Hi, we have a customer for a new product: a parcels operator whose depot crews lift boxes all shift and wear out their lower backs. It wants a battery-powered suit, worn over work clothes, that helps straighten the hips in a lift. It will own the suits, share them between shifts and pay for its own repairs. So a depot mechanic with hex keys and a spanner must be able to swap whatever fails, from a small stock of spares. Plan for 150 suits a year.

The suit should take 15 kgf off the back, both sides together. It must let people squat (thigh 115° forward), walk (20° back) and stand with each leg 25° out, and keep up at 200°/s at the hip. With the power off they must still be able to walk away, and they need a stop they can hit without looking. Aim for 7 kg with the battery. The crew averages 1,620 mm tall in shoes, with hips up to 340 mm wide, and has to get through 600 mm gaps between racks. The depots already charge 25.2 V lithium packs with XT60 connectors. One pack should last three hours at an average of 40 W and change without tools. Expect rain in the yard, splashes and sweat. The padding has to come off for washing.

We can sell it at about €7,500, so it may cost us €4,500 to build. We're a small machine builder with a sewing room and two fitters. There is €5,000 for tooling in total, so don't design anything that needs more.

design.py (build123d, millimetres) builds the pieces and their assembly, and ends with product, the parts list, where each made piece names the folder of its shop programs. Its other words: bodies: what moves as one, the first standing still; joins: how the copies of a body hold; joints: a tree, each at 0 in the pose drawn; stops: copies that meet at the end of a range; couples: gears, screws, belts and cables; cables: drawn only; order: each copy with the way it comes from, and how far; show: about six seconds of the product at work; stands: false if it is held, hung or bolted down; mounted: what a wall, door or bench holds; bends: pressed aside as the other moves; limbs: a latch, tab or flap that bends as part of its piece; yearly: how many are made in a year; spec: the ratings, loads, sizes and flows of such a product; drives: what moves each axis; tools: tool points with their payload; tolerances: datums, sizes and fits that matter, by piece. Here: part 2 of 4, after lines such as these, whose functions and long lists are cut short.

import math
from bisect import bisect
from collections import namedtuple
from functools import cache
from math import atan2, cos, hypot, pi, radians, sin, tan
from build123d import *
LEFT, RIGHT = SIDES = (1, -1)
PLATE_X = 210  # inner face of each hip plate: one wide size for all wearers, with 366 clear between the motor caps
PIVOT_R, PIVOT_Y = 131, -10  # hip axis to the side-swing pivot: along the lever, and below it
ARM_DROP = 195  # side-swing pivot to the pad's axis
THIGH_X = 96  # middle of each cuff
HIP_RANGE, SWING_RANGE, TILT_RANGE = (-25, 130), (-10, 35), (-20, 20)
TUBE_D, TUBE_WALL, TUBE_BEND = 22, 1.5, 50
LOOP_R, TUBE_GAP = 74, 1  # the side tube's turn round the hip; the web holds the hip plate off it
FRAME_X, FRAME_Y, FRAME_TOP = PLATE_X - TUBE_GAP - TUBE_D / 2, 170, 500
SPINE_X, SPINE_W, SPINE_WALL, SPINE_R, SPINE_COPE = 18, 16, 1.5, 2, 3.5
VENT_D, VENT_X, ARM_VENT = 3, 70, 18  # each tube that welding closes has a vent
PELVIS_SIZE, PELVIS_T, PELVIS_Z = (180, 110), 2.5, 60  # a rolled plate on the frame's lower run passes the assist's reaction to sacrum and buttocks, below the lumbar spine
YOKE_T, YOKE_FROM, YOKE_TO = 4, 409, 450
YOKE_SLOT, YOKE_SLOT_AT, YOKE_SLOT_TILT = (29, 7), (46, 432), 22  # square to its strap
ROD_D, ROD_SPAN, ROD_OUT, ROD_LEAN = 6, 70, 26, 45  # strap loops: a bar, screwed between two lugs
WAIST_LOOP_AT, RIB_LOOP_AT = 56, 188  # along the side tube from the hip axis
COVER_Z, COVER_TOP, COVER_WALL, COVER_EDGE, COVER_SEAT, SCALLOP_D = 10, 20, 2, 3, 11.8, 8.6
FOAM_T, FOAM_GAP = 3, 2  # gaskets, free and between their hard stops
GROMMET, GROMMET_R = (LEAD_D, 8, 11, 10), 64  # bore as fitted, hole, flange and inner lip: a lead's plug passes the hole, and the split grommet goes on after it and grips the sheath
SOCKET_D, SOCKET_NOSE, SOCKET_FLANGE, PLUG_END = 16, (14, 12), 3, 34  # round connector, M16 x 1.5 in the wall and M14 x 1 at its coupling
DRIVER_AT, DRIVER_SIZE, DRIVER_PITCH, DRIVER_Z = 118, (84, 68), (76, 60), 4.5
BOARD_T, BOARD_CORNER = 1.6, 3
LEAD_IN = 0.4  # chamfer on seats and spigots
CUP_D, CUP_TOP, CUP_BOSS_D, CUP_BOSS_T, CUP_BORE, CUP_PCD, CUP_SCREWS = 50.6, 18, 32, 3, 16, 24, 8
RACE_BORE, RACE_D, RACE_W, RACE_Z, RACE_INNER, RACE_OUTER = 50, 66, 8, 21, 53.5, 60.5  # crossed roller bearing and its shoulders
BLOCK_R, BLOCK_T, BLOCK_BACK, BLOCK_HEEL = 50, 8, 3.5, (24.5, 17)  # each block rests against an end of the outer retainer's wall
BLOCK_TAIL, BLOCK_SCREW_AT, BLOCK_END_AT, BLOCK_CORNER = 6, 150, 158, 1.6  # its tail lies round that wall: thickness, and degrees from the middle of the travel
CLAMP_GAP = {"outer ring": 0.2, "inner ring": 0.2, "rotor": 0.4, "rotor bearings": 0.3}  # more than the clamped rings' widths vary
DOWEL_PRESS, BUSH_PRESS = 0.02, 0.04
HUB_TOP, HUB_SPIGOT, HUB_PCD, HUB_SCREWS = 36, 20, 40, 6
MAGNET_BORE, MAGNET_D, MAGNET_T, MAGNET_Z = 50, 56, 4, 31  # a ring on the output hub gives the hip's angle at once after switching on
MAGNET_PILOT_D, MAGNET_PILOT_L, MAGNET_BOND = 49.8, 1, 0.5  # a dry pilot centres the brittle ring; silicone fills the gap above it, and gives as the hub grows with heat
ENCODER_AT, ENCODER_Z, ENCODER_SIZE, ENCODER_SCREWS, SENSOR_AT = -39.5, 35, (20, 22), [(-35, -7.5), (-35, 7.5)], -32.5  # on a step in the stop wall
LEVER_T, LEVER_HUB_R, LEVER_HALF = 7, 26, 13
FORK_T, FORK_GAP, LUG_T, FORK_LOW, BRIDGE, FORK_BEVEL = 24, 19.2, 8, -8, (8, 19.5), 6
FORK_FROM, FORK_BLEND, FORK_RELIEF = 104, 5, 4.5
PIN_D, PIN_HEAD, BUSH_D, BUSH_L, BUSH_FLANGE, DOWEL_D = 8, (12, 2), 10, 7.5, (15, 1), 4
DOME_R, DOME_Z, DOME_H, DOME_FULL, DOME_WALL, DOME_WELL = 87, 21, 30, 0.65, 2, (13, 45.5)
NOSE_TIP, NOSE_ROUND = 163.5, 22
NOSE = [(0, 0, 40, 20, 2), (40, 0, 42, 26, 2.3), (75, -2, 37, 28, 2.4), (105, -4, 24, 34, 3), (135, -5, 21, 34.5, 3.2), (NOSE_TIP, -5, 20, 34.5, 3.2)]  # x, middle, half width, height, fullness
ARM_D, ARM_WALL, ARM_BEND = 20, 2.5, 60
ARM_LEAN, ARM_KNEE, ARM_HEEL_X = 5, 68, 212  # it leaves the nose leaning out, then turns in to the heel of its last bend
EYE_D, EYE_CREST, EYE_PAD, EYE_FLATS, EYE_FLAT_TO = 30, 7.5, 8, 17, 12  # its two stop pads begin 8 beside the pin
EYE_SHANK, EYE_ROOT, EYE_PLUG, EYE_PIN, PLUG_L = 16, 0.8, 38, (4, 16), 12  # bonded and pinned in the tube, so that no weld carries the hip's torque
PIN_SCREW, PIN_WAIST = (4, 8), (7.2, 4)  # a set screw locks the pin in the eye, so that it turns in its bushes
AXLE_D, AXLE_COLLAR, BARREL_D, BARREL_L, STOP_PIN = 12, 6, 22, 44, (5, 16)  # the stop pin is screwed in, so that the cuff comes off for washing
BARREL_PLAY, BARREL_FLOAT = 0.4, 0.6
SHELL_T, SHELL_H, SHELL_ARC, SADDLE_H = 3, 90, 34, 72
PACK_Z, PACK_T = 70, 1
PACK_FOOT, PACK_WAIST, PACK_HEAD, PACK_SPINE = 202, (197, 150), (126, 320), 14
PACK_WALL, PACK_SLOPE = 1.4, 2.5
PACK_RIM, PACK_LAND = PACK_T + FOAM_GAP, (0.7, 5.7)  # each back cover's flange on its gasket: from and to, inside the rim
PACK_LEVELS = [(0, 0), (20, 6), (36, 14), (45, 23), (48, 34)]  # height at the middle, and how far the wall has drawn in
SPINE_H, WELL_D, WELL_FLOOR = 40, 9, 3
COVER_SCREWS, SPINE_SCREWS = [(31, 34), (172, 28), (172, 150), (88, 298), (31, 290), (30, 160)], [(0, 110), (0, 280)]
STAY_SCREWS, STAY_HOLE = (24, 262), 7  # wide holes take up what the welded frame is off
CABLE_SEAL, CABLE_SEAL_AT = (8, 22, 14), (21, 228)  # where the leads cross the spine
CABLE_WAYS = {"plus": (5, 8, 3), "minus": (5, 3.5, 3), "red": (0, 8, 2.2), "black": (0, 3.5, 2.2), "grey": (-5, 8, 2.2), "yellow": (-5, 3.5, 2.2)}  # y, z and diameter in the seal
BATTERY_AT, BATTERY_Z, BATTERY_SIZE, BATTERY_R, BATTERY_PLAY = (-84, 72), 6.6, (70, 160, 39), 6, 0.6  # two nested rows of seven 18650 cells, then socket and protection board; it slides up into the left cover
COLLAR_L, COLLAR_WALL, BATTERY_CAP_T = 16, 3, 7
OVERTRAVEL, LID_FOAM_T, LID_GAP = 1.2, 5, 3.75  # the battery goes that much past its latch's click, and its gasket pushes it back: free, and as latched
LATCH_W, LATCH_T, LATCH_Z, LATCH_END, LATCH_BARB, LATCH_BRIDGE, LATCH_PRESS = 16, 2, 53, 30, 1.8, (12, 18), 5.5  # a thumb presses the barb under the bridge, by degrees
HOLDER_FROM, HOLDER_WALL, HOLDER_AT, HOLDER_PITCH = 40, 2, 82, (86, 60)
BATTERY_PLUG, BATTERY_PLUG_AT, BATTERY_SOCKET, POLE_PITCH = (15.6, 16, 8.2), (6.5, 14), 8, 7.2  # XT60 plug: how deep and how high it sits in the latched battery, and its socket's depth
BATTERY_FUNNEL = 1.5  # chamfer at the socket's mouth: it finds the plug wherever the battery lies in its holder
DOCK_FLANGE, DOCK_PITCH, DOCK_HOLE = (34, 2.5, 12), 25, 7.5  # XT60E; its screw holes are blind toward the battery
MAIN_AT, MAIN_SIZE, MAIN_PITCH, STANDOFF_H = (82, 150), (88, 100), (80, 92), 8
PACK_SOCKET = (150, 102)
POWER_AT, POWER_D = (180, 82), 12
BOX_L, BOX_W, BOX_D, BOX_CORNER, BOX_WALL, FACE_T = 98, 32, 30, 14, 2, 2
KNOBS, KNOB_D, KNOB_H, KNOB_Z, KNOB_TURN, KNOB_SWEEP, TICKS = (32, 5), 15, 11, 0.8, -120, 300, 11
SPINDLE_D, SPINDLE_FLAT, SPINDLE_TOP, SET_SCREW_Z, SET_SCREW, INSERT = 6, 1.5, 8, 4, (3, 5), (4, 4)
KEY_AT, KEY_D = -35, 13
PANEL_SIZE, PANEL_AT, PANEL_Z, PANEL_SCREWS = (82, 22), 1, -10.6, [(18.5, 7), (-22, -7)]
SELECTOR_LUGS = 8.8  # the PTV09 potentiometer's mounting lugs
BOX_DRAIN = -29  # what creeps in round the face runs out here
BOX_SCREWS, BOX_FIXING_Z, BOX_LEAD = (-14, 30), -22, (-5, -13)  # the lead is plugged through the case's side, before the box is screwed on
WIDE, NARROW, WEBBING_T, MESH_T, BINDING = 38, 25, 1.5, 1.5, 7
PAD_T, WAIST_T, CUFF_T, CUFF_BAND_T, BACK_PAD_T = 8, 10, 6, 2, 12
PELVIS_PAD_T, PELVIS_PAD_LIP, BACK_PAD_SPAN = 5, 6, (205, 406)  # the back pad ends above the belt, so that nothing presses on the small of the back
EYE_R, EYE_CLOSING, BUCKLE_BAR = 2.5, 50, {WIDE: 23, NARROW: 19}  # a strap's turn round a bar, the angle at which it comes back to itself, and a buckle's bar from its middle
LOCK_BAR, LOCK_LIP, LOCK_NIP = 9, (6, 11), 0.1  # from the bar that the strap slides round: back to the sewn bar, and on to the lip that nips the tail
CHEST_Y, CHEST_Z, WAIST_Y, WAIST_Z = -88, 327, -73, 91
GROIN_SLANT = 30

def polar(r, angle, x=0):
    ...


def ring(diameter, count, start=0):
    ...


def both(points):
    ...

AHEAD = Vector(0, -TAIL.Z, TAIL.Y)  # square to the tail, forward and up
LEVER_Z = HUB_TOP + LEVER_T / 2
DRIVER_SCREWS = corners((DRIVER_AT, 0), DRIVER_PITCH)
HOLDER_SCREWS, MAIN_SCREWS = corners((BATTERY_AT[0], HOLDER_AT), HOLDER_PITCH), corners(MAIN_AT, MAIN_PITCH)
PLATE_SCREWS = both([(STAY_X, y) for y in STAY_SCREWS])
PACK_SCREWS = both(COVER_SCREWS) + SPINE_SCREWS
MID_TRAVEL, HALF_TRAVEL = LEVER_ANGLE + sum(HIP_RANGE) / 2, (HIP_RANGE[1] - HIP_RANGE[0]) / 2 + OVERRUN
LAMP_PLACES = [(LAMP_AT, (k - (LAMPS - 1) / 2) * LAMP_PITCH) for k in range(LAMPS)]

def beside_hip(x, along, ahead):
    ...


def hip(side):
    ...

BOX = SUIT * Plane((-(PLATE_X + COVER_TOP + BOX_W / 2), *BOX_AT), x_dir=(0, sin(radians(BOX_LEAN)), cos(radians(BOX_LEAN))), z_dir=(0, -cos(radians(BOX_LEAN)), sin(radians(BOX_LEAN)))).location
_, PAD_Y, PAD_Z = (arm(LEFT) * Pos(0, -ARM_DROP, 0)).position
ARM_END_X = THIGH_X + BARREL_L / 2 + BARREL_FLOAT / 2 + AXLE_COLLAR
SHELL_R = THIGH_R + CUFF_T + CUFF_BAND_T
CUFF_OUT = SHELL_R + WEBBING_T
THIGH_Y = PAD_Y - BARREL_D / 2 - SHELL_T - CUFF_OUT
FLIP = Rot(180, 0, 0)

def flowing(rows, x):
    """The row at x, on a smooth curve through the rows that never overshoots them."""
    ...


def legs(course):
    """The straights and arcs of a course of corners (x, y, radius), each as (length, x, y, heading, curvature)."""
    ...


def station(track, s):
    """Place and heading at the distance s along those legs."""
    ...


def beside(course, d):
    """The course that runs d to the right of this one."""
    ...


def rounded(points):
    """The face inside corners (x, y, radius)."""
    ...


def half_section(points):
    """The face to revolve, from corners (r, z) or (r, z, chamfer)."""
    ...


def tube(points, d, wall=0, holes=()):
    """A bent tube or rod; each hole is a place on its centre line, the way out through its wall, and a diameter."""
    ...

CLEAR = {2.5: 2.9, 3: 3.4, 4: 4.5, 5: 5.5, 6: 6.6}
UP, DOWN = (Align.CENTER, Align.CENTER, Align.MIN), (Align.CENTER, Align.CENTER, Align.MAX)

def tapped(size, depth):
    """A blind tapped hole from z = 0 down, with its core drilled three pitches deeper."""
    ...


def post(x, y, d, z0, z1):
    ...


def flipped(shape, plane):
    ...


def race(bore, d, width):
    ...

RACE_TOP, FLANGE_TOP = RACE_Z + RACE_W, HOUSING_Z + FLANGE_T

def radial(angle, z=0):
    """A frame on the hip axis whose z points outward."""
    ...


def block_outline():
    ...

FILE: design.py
def make_stop_block():
    """The same for both ends of the range, turned over."""
    with BuildPart() as part:
        extrude(block_outline(), BLOCK_T / 2, both=True)
        add(radial(BLOCK_SCREW_AT - HALF_TRAVEL) * post(0, 0, CLEAR[3], 0, BLOCK_R), mode=Mode.SUBTRACT)
    return part.part


CLAMP = [(0, CUP_TOP - 2.5), (CUP_BORE / 2 - 0.01, CUP_TOP - 2.5, LEAD_IN), (CUP_BORE / 2 - 0.01, CUP_TOP), (CUP_BOSS_D / 2, CUP_TOP), (CUP_BOSS_D / 2, CUP_TOP + 0.8), (RACE_INNER / 2, CUP_TOP + 0.8, LEAD_IN),
         (RACE_INNER / 2, RACE_Z), (CUP_BORE / 2 - 0.01, RACE_Z), (CUP_BORE / 2 - 0.01, RACE_Z + 4, LEAD_IN), (0, RACE_Z + 4)]


def make_inner_retainer():
    with BuildPart() as part:
        revolve(half_section(CLAMP), Axis.Z)
        with PolarLocations(CUP_PCD / 2, CUP_SCREWS):
            Hole(CLEAR[4] / 2, 40)
    return part.part


HUB_FOOT, LEVER_TOP = RACE_Z + CLAMP_GAP["inner ring"], HUB_TOP + LEVER_T
BOND_R, BOND_Z = MAGNET_BORE / 2 - MAGNET_BOND, MAGNET_Z + MAGNET_PILOT_L
HUB = [(0, RACE_Z + 5), (CUP_BORE / 2, RACE_Z + 5), (CUP_BORE / 2, HUB_FOOT, LEAD_IN), (RACE_BORE / 2, HUB_FOOT, LEAD_IN), (RACE_BORE / 2, RACE_TOP), (RACE_INNER / 2, RACE_TOP), (RACE_INNER / 2, MAGNET_Z),
       (MAGNET_PILOT_D / 2, MAGNET_Z), (MAGNET_PILOT_D / 2, BOND_Z), (BOND_R, BOND_Z + LEAD_IN), (BOND_R, HUB_TOP, LEAD_IN),
       (HUB_SPIGOT / 2 - 0.015, HUB_TOP), (HUB_SPIGOT / 2 - 0.015, LEVER_TOP, LEAD_IN), (0, LEVER_TOP)]
HUB_THREADS = {"cup": 9, "lever": 10, "dome": 9}
LEVER_SCREWS, DOWEL_AT, DOWEL_DEPTH = ring(HUB_PCD, HUB_SCREWS, 30), (-HUB_PCD / 2, 0), 6


def make_output_hub():
    with BuildPart() as part:
        revolve(half_section(HUB), Axis.Z)
        with Locations(*(Pos(x, y, HUB_FOOT) * FLIP for x, y in ring(CUP_PCD, CUP_SCREWS))):
            add(tapped(4, HUB_THREADS["cup"]), mode=Mode.SUBTRACT)
        with Locations(*((x, y, HUB_TOP) for x, y in LEVER_SCREWS)):
            add(tapped(5, HUB_THREADS["lever"]), mode=Mode.SUBTRACT)
        with Locations((0, 0, LEVER_TOP)):
            add(tapped(4, HUB_THREADS["dome"]), mode=Mode.SUBTRACT)
        add(post(*DOWEL_AT, DOWEL_D - DOWEL_PRESS, HUB_TOP, HUB_TOP - DOWEL_DEPTH - 1.5), mode=Mode.SUBTRACT)
    return part.part


NEAR_LUG, FAR_LUG = PIVOT_R - FORK_GAP / 2 - LUG_T, PIVOT_R + FORK_GAP / 2 + LUG_T
FORK_EDGES = (PIVOT_Y + FORK_LOW, PIVOT_Y + BRIDGE[1])
FORK_RELIEFS = [(PIVOT_R + way * (FORK_GAP / 2 - FORK_RELIEF / 3), PIVOT_Y + BRIDGE[0] - FORK_RELIEF / 3) for way in SIDES]
BUSH_HOLE = FAR_LUG - NEAR_LUG + 1  # blind, so that the arm keeps its whole section


@cache
def lever_outline():
    """Hub, arm, and the fork under its bridge."""
    (foot, high), low, near, far = FORK_EDGES, PIVOT_Y + BRIDGE[0], NEAR_LUG + LUG_T, FAR_LUG - LUG_T
    with BuildSketch() as sketch:
        add(rounded([(0, -LEVER_HALF), (56, -LEVER_HALF, 40), (84, foot, 40), (near, foot, 1), (near, low), (far, low), (far, foot, 1), (FAR_LUG, foot, 1), (FAR_LUG, high, 10), (94, high, 40), (60, LEVER_HALF, 40), (0, LEVER_HALF)]))
        with Locations(*FORK_RELIEFS):  # drilled, for the bushes' flanges
            Circle(FORK_RELIEF / 2, mode=Mode.SUBTRACT)
        Circle(LEVER_HUB_R)
        fillet(sketch.vertices().filter_by(lambda v: abs(abs(v.Y) - LEVER_HALF) < 1e-6 and v.X < LEVER_HUB_R), 6)
    return sketch.sketch


def make_output_lever():
    with BuildPart() as part:
        extrude(lever_outline(), FORK_T / 2, both=True)
        with BuildSketch(Plane.XZ), Locations(*((FORK_FROM, way * (LEVER_T + FORK_T) / 2) for way in SIDES)):  # thinned from both faces, with a blend into the fork
            RectangleRounded(200, FORK_T, FORK_BLEND, align=(Align.MAX, Align.CENTER))
        extrude(amount=40, both=True, mode=Mode.SUBTRACT)
        with BuildSketch(Plane.YZ.offset(FAR_LUG)), Locations(*((y, way * FORK_T / 2) for y in FORK_EDGES for way in SIDES)):  # bevels let the dome's nose lie close
            RegularPolygon(FORK_BEVEL, 4)
        extrude(amount=FORK_FROM - FORK_BLEND - FAR_LUG, mode=Mode.SUBTRACT)
        Hole(HUB_SPIGOT / 2)
        chamfer(part.edges().filter_by(GeomType.CIRCLE).filter_by(lambda edge: abs(edge.radius - HUB_SPIGOT / 2) < 1e-6 and edge.is_closed), LEAD_IN)
        with Locations(*LEVER_SCREWS):
            Hole(CLEAR[5] / 2)
        with Locations(DOWEL_AT):
            Hole(DOWEL_D / 2 + 0.01)
        with BuildSketch(), Locations((FAR_LUG, PIVOT_Y)):
            Polygon((0, 0), (0, BUSH_D / 2), (-BUSH_HOLE, BUSH_D / 2), (-BUSH_HOLE - 0.3 * BUSH_D, 0), align=None)
        revolve(axis=Axis((0, PIVOT_Y, 0), (1, 0, 0)), mode=Mode.SUBTRACT)
    return part.part


def dome_section(x, wall):
    """Across the dome at x: its crown and the nose's ridge, blended."""
    r, tip = DOME_R - wall, NOSE_TIP - wall
    middle, half, high, full = flowing(NOSE, max(x, 0))
    closing = math.sqrt(1 - (max(x - (NOSE_TIP - NOSE_ROUND), 0) / (tip - NOSE_TIP + NOSE_ROUND)) ** 2)
    ridge = min(max(1 + x / 60, 0), 1)
    half, high = (half - wall) * closing, (high - wall) * (0.55 + 0.45 * closing)
    chord = math.sqrt(max(r * r - x * x, 0))
    crown = (DOME_H - wall) * (chord / r) ** (2 * DOME_FULL)
    wide, tall, points = max(chord, half * ridge), max(crown, high * ridge), []
    for k in range(25):
        a = pi * (k / 24 - 0.075 * sin(2 * pi * k / 24) * chord / r)
        dy, dz = wide * cos(a), tall * abs(sin(a))
        low, top = 0, 1 if chord else 0
        for _ in range(30 * bool(chord)):  # where this ray leaves the crown
            t = (low + top) / 2
            low, top = (t, top) if ((middle + t * dy) / chord) ** 2 + (t * dz / crown) ** (1 / DOME_FULL) < 1 else (low, t)
        nose = ridge * (abs(dy / half) ** full + (dz / high) ** full) ** (-1 / full)
        t = (low ** 14 + nose ** 14) ** (1 / 14)
        points.append(Vector(x, middle + t * dy, DOME_Z + t * dz * (0 < k < 24)))
    crest = Edge.make_spline(points, parameters=list(range(25)))
    below = [points[-1], points[-1] - Vector(0, 0, 1), points[0] - Vector(0, 0, 1), points[0]] if wall else [points[-1], points[0]]
    return Wire([crest, *(Edge.make_line(p, q) for p, q in zip(below, below[1:]))])


def dome_body(wall):
    r, tip = DOME_R - wall, NOSE_TIP - wall
    stations = [-r * cos(radians(a)) for a in range(4, 175, 10)] + [r + (NOSE_TIP - NOSE_ROUND - r) * k / 10 for k in (0.5, 1.2, 2.2, 3.5, 5, 6.5, 8, 9.2)]
    stations += [NOSE_TIP - NOSE_ROUND + (tip - NOSE_TIP + NOSE_ROUND) * sin(radians(a)) for a in (0, 18, 36, 52, 66, 78)]
    return Solid.make_loft([dome_section(x, wall) for x in stations])


@cache
def make_dome_left():
    well_d, well_z = DOME_WELL
    with BuildPart() as room:
        add(dome_body(DOME_WALL))
        add([post(0, 0, well_d + 4, LEVER_TOP, 60), post(*DOWEL_AT, DOWEL_D + 4, LEVER_TOP, 60)], mode=Mode.SUBTRACT)
        with Locations((FAR_LUG + PIN_HEAD[1] + 1, PIVOT_Y, LEVER_Z - PIN_D / 2)):  # a rib keeps the swing pin in, should its set screw loosen
            Box(NOSE_ROUND, DOME_WALL, DOME_H, align=(Align.MIN, Align.CENTER, Align.MIN), mode=Mode.SUBTRACT)
    with BuildPart() as part:
        add(dome_body(0))
        add(room.part, mode=Mode.SUBTRACT)
        add([post(0, 0, well_d, well_z, 60), post(0, 0, CLEAR[4], 40, 60), post(*DOWEL_AT, DOWEL_D + 0.3, 40, LEVER_TOP + 3.5)], mode=Mode.SUBTRACT)
        with BuildSketch():  # the thigh arm swings in this mouth
            with Locations((PIVOT_R, PIVOT_Y + EYE_CREST - 25)):
                SlotOverall(50, ARM_D + 2, rotation=90)
        extrude(amount=60, mode=Mode.SUBTRACT)
    return part.part


def make_dome_right():
    return flipped(make_dome_left(), Plane.XZ)


# ================================================================ thigh arm
def leaning(reach):
    return (0, -reach * cos(radians(ARM_LEAN)), reach * sin(radians(ARM_LEAN)))


ARM_PATH = [(leaning(EYE_SHANK + EYE_ROOT), 0), (leaning(ARM_KNEE), ARM_BEND), ((0, -ARM_DROP, ARM_HEEL_X - PLATE_X - LEVER_Z), ARM_BEND), ((0, -ARM_DROP, ARM_END_X - PLATE_X - LEVER_Z), 0)]
EYE_PIN_AT = EYE_SHANK + EYE_PLUG / 2
THIGH_HOLES = [((0, -ARM_DROP, ARM_PATH[-1][0][2] + ARM_VENT), (0, -1, 0), VENT_D), (leaning(EYE_PIN_AT), (0, -sin(radians(ARM_LEAN)), -cos(radians(ARM_LEAN))), EYE_PIN[0])]


def make_thigh_tube():
    return tube(ARM_PATH, ARM_D, ARM_WALL, THIGH_HOLES)


def on_bridge(out, swing):
    """A place under the fork's bridge, that far outward of the pin, as y and z of the eye that is swung so far."""
    a = radians(swing + ARM_LEAN)
    return (out * cos(a) + BRIDGE[0] * sin(a), out * sin(a) - BRIDGE[0] * cos(a))


PLUG_R = ARM_D / 2 - ARM_WALL - 0.1
EYE = [(0, -EYE_CREST), (EYE_D / 2, -EYE_CREST), (EYE_D / 2, 2), (ARM_D / 2, EYE_FLAT_TO - 2), (ARM_D / 2, EYE_SHANK), (PLUG_R, EYE_SHANK), (PLUG_R, EYE_SHANK + EYE_PLUG, 1), (0, EYE_SHANK + EYE_PLUG)]


@cache
def eye_outline():
    """Seen along the pin: a pad for the swing inward, the crest that runs clear of the bridge, and a pad for the swing outward."""
    inward, outward = ([on_bridge(way * out, swing) for out in (EYE_PAD, ARM_D)] for way, swing in zip((-1, 1), SWING_RANGE))
    spread = 90 + (SWING_RANGE[1] - SWING_RANGE[0]) / 2 - math.degrees(atan2(BRIDGE[0], EYE_PAD) + math.acos(EYE_CREST / hypot(EYE_PAD, BRIDGE[0])))
    apex = polar(EYE_CREST / cos(radians(spread)), ARM_LEAN + sum(SWING_RANGE) / 2 - 90)
    return rounded([*inward[::-1], (*apex, EYE_CREST), *outward, (ARM_D, 2 * EYE_PLUG), (-ARM_D, 2 * EYE_PLUG)])


def make_arm_eye():
    outline = Plane.YZ * eye_outline()
    with BuildPart() as part:
        revolve(half_section(EYE), Axis.Z)
        fillet(part.edges().filter_by(GeomType.CIRCLE).filter_by(lambda edge: abs(edge.radius - PLUG_R) < 1e-6).sort_by(Axis.Z)[0], EYE_ROOT)
        with Locations(*((way * (EYE_FLATS / 2 + 5), 0, EYE_FLAT_TO) for way in SIDES)):
            Box(10, 40, 30, align=DOWN, mode=Mode.SUBTRACT)
        extrude(outline, EYE_D, both=True, mode=Mode.INTERSECT)
        Cylinder(PIN_D / 2, EYE_D, rotation=(0, 90, 0), mode=Mode.SUBTRACT)
        with BuildSketch(Plane.XZ):  # tapped on the side toward the wearer
            Circle(PIN_SCREW[0] / 2)
        extrude(amount=EYE_D, mode=Mode.SUBTRACT)
        with Locations((0, 0, EYE_PIN_AT)):
            Cylinder(EYE_PIN[0] / 2, ARM_D, rotation=(90, 0, 0), mode=Mode.SUBTRACT)
    return part.part


PIN_L = FAR_LUG - NEAR_LUG - 0.5
PIN = [(0, PIN_HEAD[1]), (PIN_HEAD[0] / 2, PIN_HEAD[1], LEAD_IN), (PIN_HEAD[0] / 2, 0), (PIN_D / 2 - 0.02, 0), (PIN_D / 2 - 0.02, -PIN_L, LEAD_IN), (0, -PIN_L)]


def make_swing_pin():
    with BuildPart() as part:
        revolve(half_section(PIN), Axis.Z)
        with Locations((0, 0, PIVOT_R - FAR_LUG - PIN_WAIST[1] / 2)):  # the set screw's mark stays clear of the bushes
            add(race(PIN_WAIST[0], 2 * PIN_D, PIN_WAIST[1]), mode=Mode.SUBTRACT)
    return part.part


def make_swing_bush():
    (d, t), r = BUSH_FLANGE, (BUSH_D + BUSH_PRESS) / 2
    with BuildPart() as part:
        revolve(half_section([(PIN_D / 2 + 0.015, t), (d / 2, t), (d / 2, 0), (r, 0), (r, t - BUSH_L, 0.3), (PIN_D / 2 + 0.015, t - BUSH_L)]), Axis.Z)
    return part.part


AXLE_END, AXLE_THREAD, STOP_PIN_AT = AXLE_COLLAR + BARREL_FLOAT + BARREL_L, 12, ARM_END_X - THIGH_X
AXLE = [(0, -PLUG_L), (PLUG_R, -PLUG_L, 1), (PLUG_R, 0), (ARM_D / 2, 0), (ARM_D / 2, AXLE_COLLAR, LEAD_IN), (AXLE_D / 2, AXLE_COLLAR), (AXLE_D / 2, AXLE_END, 0.6), (0, AXLE_END)]


def make_pad_axle():
    with BuildPart() as part:
        revolve(half_section(AXLE), Axis.Z)
        with Locations((0, 0, AXLE_END)):
            add(tapped(6, AXLE_THREAD), mode=Mode.SUBTRACT)
        with Locations((0, 0, STOP_PIN_AT)):
            Cylinder(STOP_PIN[0] / 2, 30, rotation=(0, 90, 0), mode=Mode.SUBTRACT)
    return part.part


def make_thigh_shell():
    back, pin_r = PAD_Y - THIGH_Y, STOP_PIN[0] / 2
    barrel = Plane.YZ.shift_origin((0, back, 0))
    with BuildPart() as part:
        with BuildSketch(), Locations((0, SHELL_T)):
            Circle(SHELL_R)
        extrude(amount=SHELL_H, both=True)
        with BuildSketch(Plane.XZ):
            RectangleRounded(2 * SHELL_R * sin(radians(SHELL_ARC)), SHELL_H, 22)
        extrude(amount=-120, mode=Mode.INTERSECT)
        with BuildSketch(barrel):  # the barrel on its saddle
            Polygon((0, -10), (0, 10), (-18, SADDLE_H / 2), (-18, -SADDLE_H / 2), align=None)
            Circle(BARREL_D / 2)
        extrude(amount=BARREL_L / 2, both=True)
        Cylinder(SHELL_R, 2 * SHELL_H, mode=Mode.SUBTRACT)
        with BuildSketch(), Locations((0, SHELL_T)):  # the cuff's strap runs over the shell and under the saddle
            Circle(CUFF_OUT + 0.8)
            Circle(SHELL_R, mode=Mode.SUBTRACT)
        extrude(amount=WIDE / 2 + 1, both=True, mode=Mode.SUBTRACT)
        with BuildSketch(barrel):
            Circle((AXLE_D + BARREL_PLAY) / 2)
        extrude(amount=BARREL_L, both=True, mode=Mode.SUBTRACT)
        with BuildSketch(barrel):  # the stop pin's slot
            tilt = TILT_RANGE[1]
            with Locations(Rot(0, 0, tilt), Rot(0, 0, -tilt)):
                Rectangle(BARREL_D, 2 * pin_r, align=(Align.MIN, Align.CENTER))
            Polygon((0, 0), polar(BARREL_D, -tilt), polar(BARREL_D, tilt), align=None)
        extrude(amount=pin_r + 0.5, both=True, mode=Mode.SUBTRACT)
    return part.part


# ================================================================ back pack
def make_back_plate():
    half = [(PACK_FOOT, 0, 35), (*PACK_WAIST, 150), (*PACK_HEAD, 25)]
    with BuildPart() as part:
        with BuildSketch():
            add(rounded(half + [(-x, y, r) for x, y, r in half[::-1]]))
            for places, d in ((PLATE_SCREWS, STAY_HOLE), (PACK_SCREWS + HOLDER_SCREWS, 5.4), (MAIN_SCREWS, 4.2), (both([PACK_SOCKET]), SOCKET_D + 0.2), ([POWER_AT], POWER_D + 0.2)):
                with Locations(*places):
                    Circle(d / 2, mode=Mode.SUBTRACT)
        extrude(amount=PACK_T)
    return part.part


def pack_outline(drawn, wall):
    inner, foot, head = PACK_SPINE + drawn / 4 + wall, drawn / 2 + wall, PACK_HEAD[1] - drawn * 0.7 - wall
    return rounded([(inner, foot, 8 + drawn / 4 - wall), (PACK_FOOT - drawn - wall, foot, 35 - wall), (PACK_WAIST[0] - drawn - wall, PACK_WAIST[1], 150), (PACK_HEAD[0] - drawn * 0.8 - wall, head, 25 - wall), (inner, head, 8 + drawn / 4 - wall)])


def pack_level(height, drawn, wall):
    """One outline of a back cover; the levels slope, so that the cover thins toward the shoulders."""
    top = PACK_LEVELS[-1][0]
    return Pos(0, PACK_WAIST[1], PACK_RIM + height * (1 - wall / top) - 0.5 * (wall and not height)) * Rot(-PACK_SLOPE * height / top, 0, 0) * Pos(0, -PACK_WAIST[1]) * pack_outline(drawn, wall)

@cache
def pack_land():
    """Where a back cover lies on its gasket: round its rim, round each screw's foot, and under the cable seal."""
    outer, inner = (pack_outline(0, inset) for inset in PACK_LAND)
    with BuildSketch() as sketch:
        add(outer)
        add(inner, mode=Mode.SUBTRACT)
        for place in map(Vector, COVER_SCREWS):
            rim = outer.wire().closest_points(place)[0]
            SlotCenterPoint((place + rim) / 2, rim, WELL_D + 5)
        with Locations(CABLE_SEAL_AT):
            Rectangle(CABLE_SEAL[0] + 6, CABLE_SEAL[1] + 6)
        add(outer, mode=Mode.INTERSECT)
    return sketch.sketch


def make_pack_gasket():
    land = pack_land()
    with BuildPart() as part:
        extrude(land, FOAM_T, dir=(0, 0, 1))
        with Locations(*COVER_SCREWS):
            Hole(WELL_D / 2)
    return part.part


def make_cable_seal():
    with BuildPart() as part:
        Box(*CABLE_SEAL, align=UP)
        for y, z, d in CABLE_WAYS.values():
            with Locations((0, y, z)):
                Cylinder(d / 2, CABLE_SEAL[0], rotation=(0, 90, 0), mode=Mode.SUBTRACT)
    return part.part


def wells(places):
    """Screw wells: what stands round them, and what is taken out."""
    floor = PACK_T + WELL_FLOOR
    return [post(x, y, WELL_D + 2 * PACK_WALL, 0, 80) for x, y in places], [post(x, y, WELL_D, floor, 80) + post(x, y, CLEAR[4], 0, 80) for x, y in places]


def cable_way():
    return Pos(0, CABLE_SEAL_AT[1]) * block(2 * CABLE_SEAL_AT[0] + 20, CABLE_SEAL[1] - 6, PACK_RIM + CABLE_SEAL[2] - 3)


@cache
def make_back_cover_right():
    (walls, holes), seal, land = wells(COVER_SCREWS), Pos(*CABLE_SEAL_AT), Pos(0, 0, PACK_RIM) * pack_land()
    with BuildPart() as room:
        loft([pack_level(*level, PACK_WALL) for level in PACK_LEVELS])
        add([*walls, seal * block(CABLE_SEAL[0] + 5, CABLE_SEAL[1] + 5, PACK_RIM + CABLE_SEAL[2] + 2.5)], mode=Mode.SUBTRACT)
    with BuildPart() as part:
        loft([pack_level(*level, 0) for level in PACK_LEVELS])
        add(room.part, mode=Mode.SUBTRACT)
        extrude(land, FOAM_GAP, dir=(0, 0, 1))
        add([post(x, y, WELL_D - 0.6, PACK_T, PACK_RIM) for x, y in COVER_SCREWS])  # feet stand on the plate
        add([*holes, cable_way(), seal * block(*CABLE_SEAL[:2], PACK_RIM + CABLE_SEAL[2])], mode=Mode.SUBTRACT)
    return part.part


BATTERY_FOOT, BATTERY_HEAD = (BATTERY_AT[1] + way * BATTERY_SIZE[1] / 2 for way in (-1, 1))
COLLAR_TOP = BATTERY_Z + BATTERY_SIZE[2] + BATTERY_PLAY + COLLAR_WALL
PLUGGED_IN = Pos(0, BATTERY_HEAD - BATTERY_PLUG_AT[0], BATTERY_Z + BATTERY_PLUG_AT[1])
DOCK_SCREWS = [(way * DOCK_PITCH / 2, 0) for way in SIDES]


def battery_way(more, y0, y1):
    """The battery's section, that much larger all round, from y0 to y1; x counts from its middle."""
    with BuildPart() as part:
        with BuildSketch(Plane.XZ.offset(-y0)), Locations((0, BATTERY_Z + BATTERY_SIZE[2] / 2)):
            RectangleRounded(BATTERY_SIZE[0] + 2 * more, BATTERY_SIZE[2] + 2 * more, BATTERY_R + more)
        extrude(amount=y0 - y1)
    return part.part


def slab(width, y0, y1, z0, z1):
    return Pos(0, (y0 + y1) / 2, z0) * block(width, y1 - y0, z1 - z0)


def make_back_cover_left():
    """The right one mirrored, with a collar for the battery, and a well and a bridge for its latch."""
    cover, bay, roof = flipped(make_back_cover_right(), Plane.YZ), Pos(BATTERY_AT[0], 0), LATCH_Z + LATCH_T + 0.3
    with BuildPart() as part:
        add(cover)
        add([bay * battery_way(BATTERY_PLAY + COLLAR_WALL, 0, COLLAR_L), bay * slab(LATCH_W + 10, LATCH_BRIDGE[0], LATCH_END + 6, COLLAR_TOP - 2, roof + 2)])
        add([bay * battery_way(BATTERY_PLAY, -1, COLLAR_L + 1), bay * slab(LATCH_W + 4, -1, LATCH_END, COLLAR_TOP, roof), bay * slab(LATCH_W + 4, LATCH_BRIDGE[1], LATCH_END + 3, COLLAR_TOP, roof + 5)], mode=Mode.SUBTRACT)
    return part.part


def spine_body(wall):
    length, top = PACK_HEAD[1] - wall, SPINE_H - wall
    with BuildPart() as body:
        side = rounded([(wall, PACK_T - wall), (length, PACK_T - wall), (length - 10, top, 25 - wall), (wall + 8, top, 20 - wall)])
        extrude(Plane.YZ * side, PACK_SPINE - 0.4 - wall, both=True)
    return body.part


def make_spine_cover():
    walls, holes = wells(SPINE_SCREWS)
    with BuildPart() as part:
        add(spine_body(0))
        add(spine_body(PACK_WALL) - walls, mode=Mode.SUBTRACT)
        add([*holes, cable_way(), slab(8, -1, 5, 0, PACK_T + 3)], mode=Mode.SUBTRACT)  # it drains at its foot
    return part.part


def make_battery():
    with BuildPart() as part:
        add(battery_way(0, BATTERY_FOOT, BATTERY_HEAD))
        chamfer(part.edges().group_by(Axis.Y)[-1], 2)
        add(PLUGGED_IN * Pos(0, BATTERY_PLUG_AT[0] - BATTERY_SOCKET) * plug_body(0.2), mode=Mode.SUBTRACT)
        chamfer(part.faces().sort_by(Axis.Y)[-1].inner_wires()[0].edges(), BATTERY_FUNNEL)
    return part.part


def make_battery_cap():
    """Bonded to the battery's foot: a lid for the collar, a bar to pull by, and the latch."""
    back, top, barb = -LID_GAP - BATTERY_CAP_T, LATCH_Z + LATCH_T, LATCH_BRIDGE[1]
    with BuildPart() as part:
        add(battery_way(BATTERY_PLAY + COLLAR_WALL, back, -LID_GAP))
        chamfer(part.edges().group_by(Axis.Y)[0], 1)
        with BuildSketch(Plane.YZ):
            Polygon((back + 1, COLLAR_TOP - 1), (-LID_GAP, COLLAR_TOP - 1), (-LID_GAP, LATCH_Z - 1), (1 - LID_GAP, LATCH_Z), (LATCH_END, LATCH_Z), (LATCH_END, top - 0.4), (barb + 4, top + LATCH_BARB), (barb, top + LATCH_BARB), (barb, top), (back + 1, top), align=None)
        extrude(amount=LATCH_W / 2, both=True)
        with BuildSketch(Plane.YZ), Locations((back, BATTERY_Z + BATTERY_SIZE[2] / 2)):
            Polygon((0, -2), (0, 2), (-8, 2), (-10, 4.5), (-12, 4.5), (-12, -4.5), (-10, -4.5), (-8, -2), align=None)
        extrude(amount=BATTERY_SIZE[0] / 3, both=True)
        add(battery_way(0.15, BATTERY_FOOT, 0), mode=Mode.SUBTRACT)
    return part.part


def make_battery_gasket():
    with BuildPart() as part:
        with BuildSketch():
            for more, mode in ((BATTERY_PLAY + COLLAR_WALL, Mode.ADD), (0.15, Mode.SUBTRACT)):
                RectangleRounded(BATTERY_SIZE[0] + 2 * more, BATTERY_SIZE[2] + 2 * more, BATTERY_R + more, mode=mode)
        extrude(amount=LID_FOAM_T)
    return part.part


def plug_body(more):
    w, l, h = BATTERY_PLUG
    with BuildPart() as part:
        Box(w + more, l, h + more, align=(Align.CENTER, Align.MIN, Align.CENTER))
        chamfer(part.edges().filter_by(Axis.Y).group_by(Axis.X)[0], 2.5)  # its key
    return part.part


def make_battery_plug():
    with BuildPart() as part:
        add(plug_body(0))
        with Locations((0, BATTERY_PLUG[1])):
            Box(*DOCK_FLANGE, align=(Align.CENTER, Align.MIN, Align.CENTER))
        with BuildSketch(Plane.XZ):
            with GridLocations(POLE_PITCH, 0, 2, 1):
                Circle(3.5 / 2)
            with Locations(*DOCK_SCREWS):
                Circle(CLEAR[3] / 2)
        extrude(amount=-2 * BATTERY_PLUG[1], mode=Mode.SUBTRACT)
    return part.part


def make_battery_holder():
    """A sleeve that leads the battery onto its plug, and stops it before the plug bottoms."""
    end, dock, width = BATTERY_HEAD + OVERTRAVEL, PLUGGED_IN.position.Y + BATTERY_PLUG[1], BATTERY_SIZE[0] + 2 * (BATTERY_PLAY + HOLDER_WALL)
    with BuildPart() as part:
        add(battery_way(BATTERY_PLAY + HOLDER_WALL, HOLDER_FROM, end + HOLDER_WALL))
        add(slab(DOCK_FLANGE[0], end, dock, PACK_T, PLUGGED_IN.position.Z + DOCK_FLANGE[2] / 2 + 1))
        for way in SIDES:  # two feet, each with two ears
            y = HOLDER_AT + way * HOLDER_PITCH[1] / 2
            add([slab(HOLDER_PITCH[0] + 12, y - 7, y + 7, PACK_T, PACK_T + WELL_FLOOR), slab(width - 6, y - 7, y + 7, PACK_T, BATTERY_Z + 2)])
        add([battery_way(BATTERY_PLAY, HOLDER_FROM, end), PLUGGED_IN * plug_body(0.4)], mode=Mode.SUBTRACT)
        with BuildSketch(), Locations((0, HOLDER_AT)):  # windows
            RectangleRounded(width - 24, HOLDER_PITCH[1] - 16, 8)
        extrude(amount=COLLAR_TOP, mode=Mode.SUBTRACT)
        with Locations((0, HOLDER_AT)), GridLocations(*HOLDER_PITCH, 2, 2):
            Hole(CLEAR[4] / 2, 2 * WELL_FLOOR)
        add([PLUGGED_IN * Rot(-90, 0, 0) * post(x, y, 2.3, BATTERY_PLUG[1] - DOCK_HOLE, BATTERY_PLUG[1]) for x, y in DOCK_SCREWS], mode=Mode.SUBTRACT)
    return part.part


# ================================================================ boards
def board(size, holes, d, centre=(0, 0)):
    with BuildPart() as part:
        with BuildSketch():
            RectangleRounded(*size, BOARD_CORNER)
            with Locations(*((x - centre[0], y - centre[1]) for x, y in holes)):
                Circle(d / 2, mode=Mode.SUBTRACT)
        extrude(amount=BOARD_T)
    return part.part


def make_main_board():
    return board(MAIN_SIZE, MAIN_SCREWS, 3.2, MAIN_AT)


def make_driver_board():
    return board(DRIVER_SIZE, DRIVER_SCREWS, 3.2, (DRIVER_AT, 0))


def make_encoder_board():
    return board(ENCODER_SIZE, ENCODER_SCREWS, 2.7, (ENCODER_AT, 0))


def make_panel_board():
    lugs = [(x, side * SELECTOR_LUGS / 2) for x in KNOBS for side in SIDES]
    return board(PANEL_SIZE, PANEL_SCREWS + lugs, 2.2, (PANEL_AT, 0))


def block(x, y, z):
    with BuildPart() as part:
        Box(x, y, z, align=UP)
    return part.part


# ================================================================ control box
PANEL_TOP = PANEL_Z + BOARD_T


def box_outline(inset):
    x, y = BOX_L / 2 - inset, BOX_W / 2 - inset
    return rounded([(-x, -y, 1), (x, -y, 1), (x, y, BOX_CORNER - inset), (-x, y, BOX_CORNER - inset)])


def dome_sweep(more):
    """What the turning dome needs free, in the box's coordinates."""
    return BOX.inverse() * hip(RIGHT) * Solid.make_cone(DOME_R + 5 + more, DOME_R - 25 + more, 32, Plane.XY.offset(COVER_TOP - 1))


def make_control_case():
    inner_side = Plane.XZ.offset(BOX_W / 2)
    with BuildPart() as room:
        extrude(box_outline(BOX_WALL), BOX_D - BOX_WALL, dir=(0, 0, -1))
        add(dome_sweep(3), mode=Mode.SUBTRACT)
        add([post(x, y, 8, PANEL_Z, -BOX_D) for x, y in PANEL_SCREWS], mode=Mode.SUBTRACT)
        with BuildSketch(inner_side), Locations(*((x, BOX_FIXING_Z) for x in BOX_SCREWS)):
            Circle(4.8)
        extrude(amount=-BOX_W, mode=Mode.SUBTRACT)
    with BuildPart() as part:
        extrude(box_outline(0), BOX_D, dir=(0, 0, -1))
        chamfer(part.edges().group_by(Axis.Z)[0], 0.8)
        add([dome_sweep(0), room.part], mode=Mode.SUBTRACT)
        add([post(x, y, 5, PANEL_Z - 2, -BOX_D) + post(x, y, 2.6, 0, -BOX_D) for x, y in PANEL_SCREWS], mode=Mode.SUBTRACT)
        with BuildSketch(inner_side), Locations(*((x, BOX_FIXING_Z) for x in BOX_SCREWS)):
            Circle(CLEAR[3] / 2)
        extrude(amount=-BOX_W, mode=Mode.SUBTRACT)
        with BuildSketch(inner_side.offset(-WELL_FLOOR)), Locations(*((x, BOX_FIXING_Z) for x in BOX_SCREWS)):
            Circle(3.2)
        extrude(amount=-BOX_W, mode=Mode.SUBTRACT)
        with BuildSketch(inner_side), Locations(BOX_LEAD):
            Circle(GROMMET[2] / 2 + 0.3)
        extrude(amount=-BOX_WALL - 1, mode=Mode.SUBTRACT)
        add(post(BOX_DRAIN, -BOX_W / 8, 2.5, 2 * BOX_WALL - BOX_D, -BOX_D), mode=Mode.SUBTRACT)
    return part.part


def make_control_face():
    with BuildPart() as part:
        extrude(box_outline(BOX_WALL + 0.25), FACE_T, dir=(0, 0, -1))
        add([post(x, y, 5.5, -1, PANEL_TOP) for x, y in PANEL_SCREWS])
        add([post(x, y, 1.7, -FACE_T, PANEL_TOP) for x, y in PANEL_SCREWS], mode=Mode.SUBTRACT)
        with BuildSketch():
            with Locations(*((x, 0) for x in KNOBS)):
                Circle(3.5)
            with Locations(*LAMP_PLACES):
                Circle(1.7)
            with Locations((KEY_AT, 0)):
                Circle(KEY_D / 2 + 0.3)
        extrude(amount=-FACE_T, mode=Mode.SUBTRACT)
        with BuildSketch(), Locations(*((x, 0) for x in KNOBS)), PolarLocations(KNOB_D / 2 + 2.5, TICKS, -KNOB_SWEEP / 2, KNOB_SWEEP, endpoint=True):  # a tick for each detent
            Rectangle(2.4, 0.9)
        extrude(amount=-0.5, mode=Mode.SUBTRACT)
    return part.part


def spindle_section(play):
    with BuildSketch() as sketch:
        Circle(SPINDLE_D / 2 + play)
        with Locations((-SPINDLE_FLAT - play, 0)):
            Rectangle(4, 8, align=(Align.MAX, Align.CENTER), mode=Mode.SUBTRACT)
    return sketch.sketch


KNOB_SCREW = Pos(-SPINDLE_FLAT - SET_SCREW[1], 0, SET_SCREW_Z) * Rot(0, -90, 0)


def make_knob():
    with BuildPart() as part:
        revolve(half_section([(0, 0), (KNOB_D / 2, 0), (KNOB_D / 2, 3), (KNOB_D / 2 - 1, KNOB_H - 2, 1), (0, KNOB_H - 2)]), Axis.Z)
        extrude(Pos(0, 0, 4) * rounded([(-6, -2.2, 1), (9.5, -1.2, 1), (9.5, 1.2, 1), (-6, 2.2, 1)]), KNOB_H - 4, dir=(0, 0, 1))  # pointer
        extrude(spindle_section(0.1), SPINDLE_TOP - KNOB_Z, mode=Mode.SUBTRACT)
        with BuildSketch(Plane.YZ), Locations((0, SET_SCREW_Z)):  # a set screw bears on the spindle's flat
            Circle(CLEAR[3] / 2)
        extrude(amount=-KNOB_D, mode=Mode.SUBTRACT)
        add(KNOB_SCREW * post(0, 0, INSERT[0], -INSERT[1], 2), mode=Mode.SUBTRACT)
    return part.part


def make_selector_body():
    with BuildPart() as part:
        Box(10, 11, 6.5, align=UP)
        add(post(0, 0, SPINDLE_D + 0.06, 2, 7), mode=Mode.SUBTRACT)
    return part.part


def make_selector_spindle():
    with BuildPart() as part:
        add(post(0, 0, SPINDLE_D, 2, KNOB_Z - PANEL_TOP))
        extrude(Pos(0, 0, 2) * spindle_section(0), SPINDLE_TOP - PANEL_TOP - 2)
    return part.part


def make_lamp():
    with BuildPart() as part:
        add([post(0, 0, 3.8, 0, -FACE_T - 0.3 - PANEL_TOP), post(0, 0, 3, 0, 1.5 - PANEL_TOP)])
        fillet(part.edges().sort_by(Axis.Z)[-1], 1.4)
    return part.part


def make_start_key():
    with BuildPart() as part:
        Box(6, 6, 6, align=UP)
        add(post(0, 0, KEY_D, 5.5, 1.2 - PANEL_TOP))
        fillet(part.edges().sort_by(Axis.Z)[-1], 1)
    return part.part


# ================================================================ harness
# A band is cut flat and lies along a course, its width along z. Its rows (x, y, from, to) give its edges at places on the course.
Band = namedtuple("Band", "course t rows corner trim", defaults=(0, 0))


def band_flat(band):
    """The band in the flat: where along its course it starts and ends, and its two edges at a distance s."""
    track = legs(band.course)
    length = sum(leg[0] for leg in track)
    marks = [length * k / 1000 for k in range(1001)]
    spots = [station(track, s)[:2] for s in marks]
    rows = [(min(zip(marks, spots), key=lambda m: math.dist(m[1], row[:2]))[0], *row[2:]) for row in band.rows]
    first, last, r = rows[0][0] + band.trim, rows[-1][0] - band.trim, band.corner

    def edges(s):
        low, high = flowing(rows, s)
        beyond = max(r - min(s - first, last - s), 0) * cos(radians(10))
        inset = band.trim + r - math.sqrt(r * r - beyond * beyond)
        return low + inset, high - inset

    return track, first, last, edges


def band_stretches(band):
    """Its length in stretches of one curvature, each as a list of (s, one edge, the other)."""
    track, first, last, edges = band_flat(band)
    joints, r = [sum(leg[0] for leg in track[:k]) for k in range(1, len(track))], band.corner
    breaks = [first + r, *(s for s in joints if first + r + 0.5 < s < last - r - 0.5), last - r]
    stretches = []
    for a, b in zip(breaks, breaks[1:]):
        turn = abs(station(track, b)[2] - station(track, a)[2]) % (2 * pi)
        count = max(math.ceil((b - a) / 5), math.ceil(min(turn, 2 * pi - turn) / 0.2), 2)
        stretches.append([a + (b - a) * k / count for k in range(count + 1)])
    if r:
        rounding = [r * (1 - cos(radians(a)) / cos(radians(10))) for a in range(10, 91, 10)]
        stretches = [[first + s for s in rounding], *stretches, [last - s for s in rounding[::-1]]]
    return track, [[(s, *edges(s)) for s in stretch] for stretch in stretches]


def swept(stretches):
    """The solid through stretches of four-cornered sections."""
    faces = [Face(Wire.make_polygon(section)) for section in (stretches[0][0], stretches[-1][-1])]
    for stretch in stretches:
        rails = [Edge.make_spline(list(points), parameters=list(range(len(stretch)))) for points in zip(*stretch)]
        faces += [Face.make_surface_from_curves(rails[k - 1], rails[k]) for k in range(4)]
    with BuildPart() as part:
        add(Solid(Shell(faces)))
    return part.part


def laid(band):
    track, stretches = band_stretches(band)

    def section(s, low, high):
        x, y, head = station(track, s)
        dx, dy = band.t / 2 * sin(head), -band.t / 2 * cos(head)
        return [Vector(x + dx, y + dy, low), Vector(x + dx, y + dy, high), Vector(x - dx, y - dy, high), Vector(x - dx, y - dy, low)]

    return swept([[section(*row) for row in stretch] for stretch in stretches])


def layer(course, lift, t, rows, corner=0, trim=0):
    """A band that lies lift outside a course on the wearer's body."""
    return Band(beside(course, lift + t / 2), t, rows, corner, trim)


def across(band):
    """The same band for the other side, where its width runs from left to right."""
    return band._replace(rows=[(x, y, -high, -low) for x, y, low, high in band.rows])


def opposite(band):
    """The same band for the other side, where its width runs upward."""
    return band._replace(course=[(-x, y, r) for x, y, r in band.course], rows=[(-x, *rest) for x, *rest in band.rows])


class Tape:
    """Woven webbing: a straight strip, cut to length and laid by runs and folds. Its frame has x along it and z out of its face."""

    def __init__(self, width, start):
        self.width, self.start, self.end, self.steps = width, start, start, []

    @staticmethod
    def step(length, angle, r, skew):
        if not angle:
            return Pos(length, 0)
        centre = math.copysign(r, angle)
        return Rot(0, 0, -skew) * Pos(0, length * sin(radians(skew)), centre) * Rot(0, -angle, 0) * Pos(0, 0, -centre) * Rot(0, 0, skew)

    def lay(self, length, angle=0, r=0, skew=0):
        self.end *= self.step(length, angle, r, skew)
        last = self.steps[-1] if self.steps else None
        if last and last[1] * angle >= 0 and math.dist(last[2:], (r, skew)) < 1e-6:
            self.steps[-1] = (last[0] + length, last[1] + angle, r, skew)
        elif abs(length) > 1e-6:
            self.steps.append((length, angle, r, skew))
        return self

    def run(self, length):
        return self.lay(length)

    def fold(self, angle, r=EYE_R, skew=0):
        """Toward its face, over a roller that is skewed from square."""
        return self.lay(r * abs(radians(angle)) / cos(radians(skew)), angle, r, skew)

    def hang(self, *spans):
        """A free length: each span is a run, and the angle, radius and skew of the fold after it."""
        for length, *fold in spans:
            self.run(length).fold(*fold)
        return self

    def until(self, plane, short=0):
        return self.run((plane.origin - self.end.position).dot(plane.z_dir) / way_of(self.end, x=1).dot(plane.z_dir) - short)

    def onto(self, plane, r):
        """Runs on to a plane, and folds so that it lies in it."""
        x, y, z = (way_of(self.end, *axis).dot(plane.z_dir) for axis in ((1, 0, 0), (0, 1, 0), (0, 0, 1)))
        skew = math.atan(-y / x)
        angle = math.atan(-x / cos(skew) / z)
        return self.until(plane, r * tan(abs(angle) / 2) / cos(skew)).fold(math.degrees(angle), r, math.degrees(skew))

    def follow(self, frame, course):
        """Over the corners of a course that is drawn in that frame."""
        for a, b in zip(course, course[1:]):
            self.onto(wall_of(frame, a, b), a[2])
        return self

    def round_bar(self, hand=1, r=EYE_R, between=0):
        """Round a bar on its face's side (hand = -1: its back's), and back onto itself."""
        closing = radians(EYE_CLOSING)
        self.fold(hand * (180 + EYE_CLOSING * (not between)), r)
        if between:
            self.run(between).fold(hand * EYE_CLOSING, r)
        return self.run((2 * r - DOUBLED - (r + EYE_R) * (1 - cos(closing))) / sin(closing)).fold(-hand * EYE_CLOSING)

    def reversed(self):
        tape = Tape(self.width, self.end * Rot(0, 0, 180))
        for step in self.steps[::-1]:
            tape.lay(*step)
        return tape

    def mirrored(self):
        tape = Tape(self.width, other_side(self.start))
        for length, angle, r, skew in self.steps:
            tape.lay(length, angle, r, -skew)
        return tape

    def sections(self):
        """For each run and fold, the corners of the tape's section at places along it."""
        here, skews = self.start, [0, *(step[3] for step in self.steps), 0]
        for k, (length, angle, r, skew) in enumerate(self.steps):
            count = math.ceil(abs(angle) / 10) + 1
            slants = [skew] * (count + 1) if angle else [skews[k], skews[k + 2]]
            frames = [here * self.step(length * n / count, angle * n / count, r, skew) for n in range(count + 1)]
            yield [[(frame * Pos(y * tan(radians(slant)), y, z)).position for y, z in ((i * self.width / 2, j * HALF) for i, j in ((-1, -1), (1, -1), (1, 1), (-1, 1)))] for frame, slant in zip(frames, slants)]
            here = frames[-1]


def way_of(frame, x=0, y=0, z=0):
    return (frame * Pos(x, y, z)).position - frame.position


def other_side(frame):
    mirror_x = lambda v: Vector(-v.X, v.Y, v.Z)
    return Plane(mirror_x(frame.position), x_dir=mirror_x(way_of(frame, x=1)), z_dir=mirror_x(way_of(frame, z=1))).location


def wall_of(frame, a, b):
    """The plane through two corners of a course."""
    return Plane((frame * Pos(*a[:2])).position, z_dir=way_of(frame, b[1] - a[1], a[0] - b[0]))


def sewn_round(width, frame, overlap, hand=1, r=EYE_R):
    """A tape whose end is sewn round a bar, and which leaves the bar along the frame's x."""
    return Tape(width, frame * Rot(0, 0, 180)).round_bar(hand, r).run(overlap).reversed()


def tab(width, lock, x, overlap):
    """A loop round a lock's sewn bar; both its ends are stitched onto the wearer's left flank, at that x."""
    ends = [(Plane.YZ.offset(x + lift), 8 - lift) for lift in (DOUBLED, 0)][::1 if way_of(lock, z=1).X > 0 else -1]
    return Tape(width, lock * Pos(-LOCK_BAR, 0)).round_bar().onto(*ends[0]).run(overlap).reversed().onto(*ends[1]).run(overlap)


def hemmed(tape):
    """A tail's end is doubled, so that it can't run out of its lock."""
    return tape.round_bar().run(8)


# Frames of buckles and locks lie in the middle of the loaded strand, with z away from the wearer, but toward her at the waist anchors' locks. A lock's x points along its sliding strap.
SIDE_VIEW, TOP_VIEW, ABOUT = Plane.YZ.location, Location(), Rot(0, 0, 180)
BACK_Y = FRAME_Y - SPINE_W / 2 - BACK_PAD_T
BAR_AHEAD, BAR_X, BAR_EYE = LOOP_R + ROD_OUT * cos(radians(ROD_LEAN)), FRAME_X - ROD_OUT * sin(radians(ROD_LEAN)), (ROD_D + WEBBING_T) / 2 + 0.02
HALF, DOUBLED = WEBBING_T / 2, WEBBING_T + 0.2


def both_ways(rows):
    return rows + [(-x, *rest) for x, *rest in rows[::-1]]


def facing_front(x, y, z, slope=0):
    """A frame on the wearer's front whose x points to her left, and that many degrees up."""
    return Pos(x, y, z) * Rot(90, 0, 0) * Rot(0, 0, slope)


def level(z):
    return Plane.XY.offset(z)


def off_loop(along, lean, hand):
    """Where a strap leaves a left strap loop: ahead, leaning inward, with the rod on its face's side (hand = -1: its back's)."""
    way, face = (AHEAD * cos(radians(a)) - Vector(sin(radians(a)), 0, 0) for a in (lean, lean - 90))
    return Plane(beside_hip(BAR_X, along, BAR_AHEAD) - face * hand * BAR_EYE, x_dir=way, z_dir=face).location


# shoulders, seen from the side: a strap from the yoke to a lock, and one from the lock down the pad, box-stitched across the chest strap and the rib webbing
SHOULDER_BACK = BACK_Y - PAD_T - MESH_T
SHOULDER = [(SHOULDER_BACK, 370, 0), (SHOULDER_BACK, 458, 90), (112, 520, 70), (55, 546, 70), (-7, 533, 45), (-58, 420, 200), (CHEST_Y, 366, 70), (CHEST_Y, CHEST_Z + 2, 0)]
SHOULDER_ROWS = [(140, 380, 18, 68), (140, 445, 25, 82), (100, 525, 52, 122), (50, 543, 68, 140), (-5, 527, 73, 143), (-27, 488, 72, 137), (-39, 462, 69, 122), (-57, 420, 63, 113), (-77, 385, 53, 104), (-88, 352, 34, 97), (-88, CHEST_Z + 2, 26, 92)]
OVER_SHOULDER, CHEST_FRONT = beside(SHOULDER, PAD_T + MESH_T + HALF), CHEST_Y - PAD_T - MESH_T - HALF
SHOULDER_FOOT, SHOULDER_SLANT, SHOULDER_LOCK_Z, SHOULDER_TAIL = (79, 268), 4, 500, [(-102, 362, 70), (-108, 134, 0)]
SHOULDER_STRAP = Tape(NARROW, facing_front(SHOULDER_FOOT[0], CHEST_FRONT - WEBBING_T, SHOULDER_FOOT[1], 90 - SHOULDER_SLANT)).follow(SIDE_VIEW, OVER_SHOULDER[6:3:-1]).until(level(SHOULDER_LOCK_Z))
SHOULDER_LOCK = SHOULDER_STRAP.end * ABOUT
SHOULDER_STRAP.round_bar().follow(SIDE_VIEW, beside(OVER_SHOULDER, DOUBLED)[5:7]).follow(SIDE_VIEW, SHOULDER_TAIL).until(level(SHOULDER_TAIL[-1][1]))
YOKE_SPAN = [(29, -62, 30, 10), (44, -42, 68, 12)]
YOKE_STRAP = sewn_round(NARROW, SHOULDER_LOCK * ABOUT * Pos(LOCK_BAR, 0), 10).hang(*YOKE_SPAN).onto(Plane.XZ.offset(SPINE_W / 2 + YOKE_T + HALF - FRAME_Y), 20)
YOKE_STRAP.until(level(YOKE_SLOT_AT[1] + 3)).round_bar(1, YOKE_T / 2 + HALF, 22).run(10)

# ribs, seen from above: webbing along each pad, a tab with a lock, and a strap from the frame's loop
RIB_X, RIB_WEBBING_AT, RIB_SLOPE, RIB_WEBBING_END = 146, (44, 294), 22, 40
RIB = [(20, CHEST_Y, 0), (108, CHEST_Y, 30), (RIB_X, -34, 70), (RIB_X, 80, 0)]
RIB_ROWS = [(24, -88, 296, CHEST_Z + 2), (65, -88, 278, CHEST_Z + 2), (100, -87, 262, 322), (130, -57, 240, 298), (146, 3, 210, 262), (146, 30, 202, 254), (146, 50, 198, 246)]
CHEST_LINE, CHEST_STRAP_END = beside(RIB, PAD_T + MESH_T + HALF), 92
CHEST_BUCKLE = facing_front(0, CHEST_FRONT, CHEST_Z)
CHEST_STRAP = sewn_round(WIDE, CHEST_BUCKLE * Pos(BUCKLE_BAR[WIDE], 0), 34).until(Plane.YZ.offset(CHEST_STRAP_END))
RIB_WEBBING = Tape(NARROW, facing_front(RIB_WEBBING_AT[0], CHEST_FRONT, RIB_WEBBING_AT[1], -RIB_SLOPE)).follow(TOP_VIEW, CHEST_LINE[1:]).until(Plane.XZ.offset(-RIB_WEBBING_END))
RIB_LEAVES, RIB_LOCK_AT, RIB_SIDE = off_loop(RIB_LOOP_AT - 12, 27, -1), 32, CHEST_LINE[-1][0] + WEBBING_T
RIB_LOCK = RIB_LEAVES * Pos(RIB_LOCK_AT, 0) * ABOUT
RIB_TAB = tab(NARROW, RIB_LOCK, RIB_SIDE, 30)
RIB_TAIL_SPAN, RIB_TAIL_END = [(165, -48, 60, -32)], -124
RIB_FOLDED = [(70, 180), (50, -180)]


def rib_strap():
    return sewn_round(NARROW, RIB_LEAVES, 18, -1, BAR_EYE).run(RIB_LOCK_AT).round_bar().run(9).fold(-68, 6).run(20).fold(180, EYE_R, 42)


# waist, seen from above: both straps are pulled through the buckle and meet at the back, where the seat sling is box-stitched across them; an anchor holds the belt to each of the frame's lower loops
SLING_LIFT = WAIST_T + MESH_T + WEBBING_T  # from the wearer's body to the sling, and to the pelvis plate
PELVIS_LIFT = SLING_LIFT + CUFF_BAND_T + PELVIS_PAD_T
WAIST_BACK = FRAME_Y - TUBE_D / 2 - PELVIS_T - PELVIS_LIFT
WAIST_HALF = [(60, WAIST_Y, 0), (97, WAIST_Y, 34), (133, -25, 34), (133, WAIST_BACK, 75)]
WAIST = WAIST_HALF + [(-x, y, r) for x, y, r in WAIST_HALF[::-1]]
WAIST_FOOT, SACRUM_FOOT, SEAT_TOP = 52, PELVIS_Z - PELVIS_SIZE[1] / 2, PELVIS_Z + PELVIS_SIZE[1] / 2 + PELVIS_PAD_LIP  # behind, the belt's pad runs down over the sacrum
WAIST_ROWS = both_ways([(72, -73, WAIST_FOOT, 156), (115, -50, WAIST_FOOT, 168), (133, 10, WAIST_FOOT, 172), (133, 60, WAIST_FOOT, 190), (90, 130, SACRUM_FOOT, 198), (50, 138, SACRUM_FOOT, 200)])
WAIST_LINE = beside(WAIST, WAIST_T + MESH_T + HALF)
WAIST_BUCKLE, WAIST_TAIL, WAIST_SLANTS = facing_front(0, WAIST_LINE[0][1], WAIST_Z), [(-92, 58, 30), (-116, 0, 150), (-126, -160, 0)], (-2, -8)


def waist_strap(slant):
    _, back, r = WAIST_LINE[3]
    tape = Tape(WIDE, WAIST_BUCKLE * Pos(BUCKLE_BAR[WIDE], 0)).follow(TOP_VIEW, WAIST_LINE[1:4]).until(Plane.XZ.offset(-back), r).fold(-90, r).until(Plane.YZ, 0.5).reversed()
    return hemmed(tape.round_bar().run(28).fold(-180, EYE_R, 45 + slant / 2).follow(SIDE_VIEW, WAIST_TAIL).until(level(WAIST_TAIL[-1][1])))


ANCHOR_LEAVES, ANCHOR_LOCK_AT = off_loop(WAIST_LOOP_AT + 6, 145, -1), 26
ANCHOR_LOCK = ANCHOR_LEAVES * Pos(ANCHOR_LOCK_AT, 0) * ABOUT
WAIST_ANCHOR = sewn_round(WIDE, ANCHOR_LEAVES, 10, -1, BAR_EYE).run(ANCHOR_LOCK_AT).round_bar().run(40)
WAIST_TAB = tab(WIDE, ANCHOR_LOCK, WAIST_LINE[2][0] + WEBBING_T, 24)

# leg straps: from the seat between the legs, and through a buckle at the groin that hangs from the waist belt
GROIN_FROM, GROIN_TO = (Vector(*corner[:2], WAIST_Z) for corner in beside(WAIST_LINE, WEBBING_T)[2:0:-1])
GROIN_TAB = Tape(NARROW, Plane(GROIN_FROM * 0.6 + GROIN_TO * 0.4, x_dir=(0, 0, -1), z_dir=(GROIN_TO - GROIN_FROM).cross(Vector(0, 0, -1))).location * Rot(0, 0, -GROIN_SLANT) * Pos(-12, 0)).run(62)
GROIN = GROIN_TAB.end * Pos(BUCKLE_BAR[NARROW], 0)
GROIN_TAB.round_bar().run(22)
SEAT_Y = WAIST_BACK + SLING_LIFT - HALF
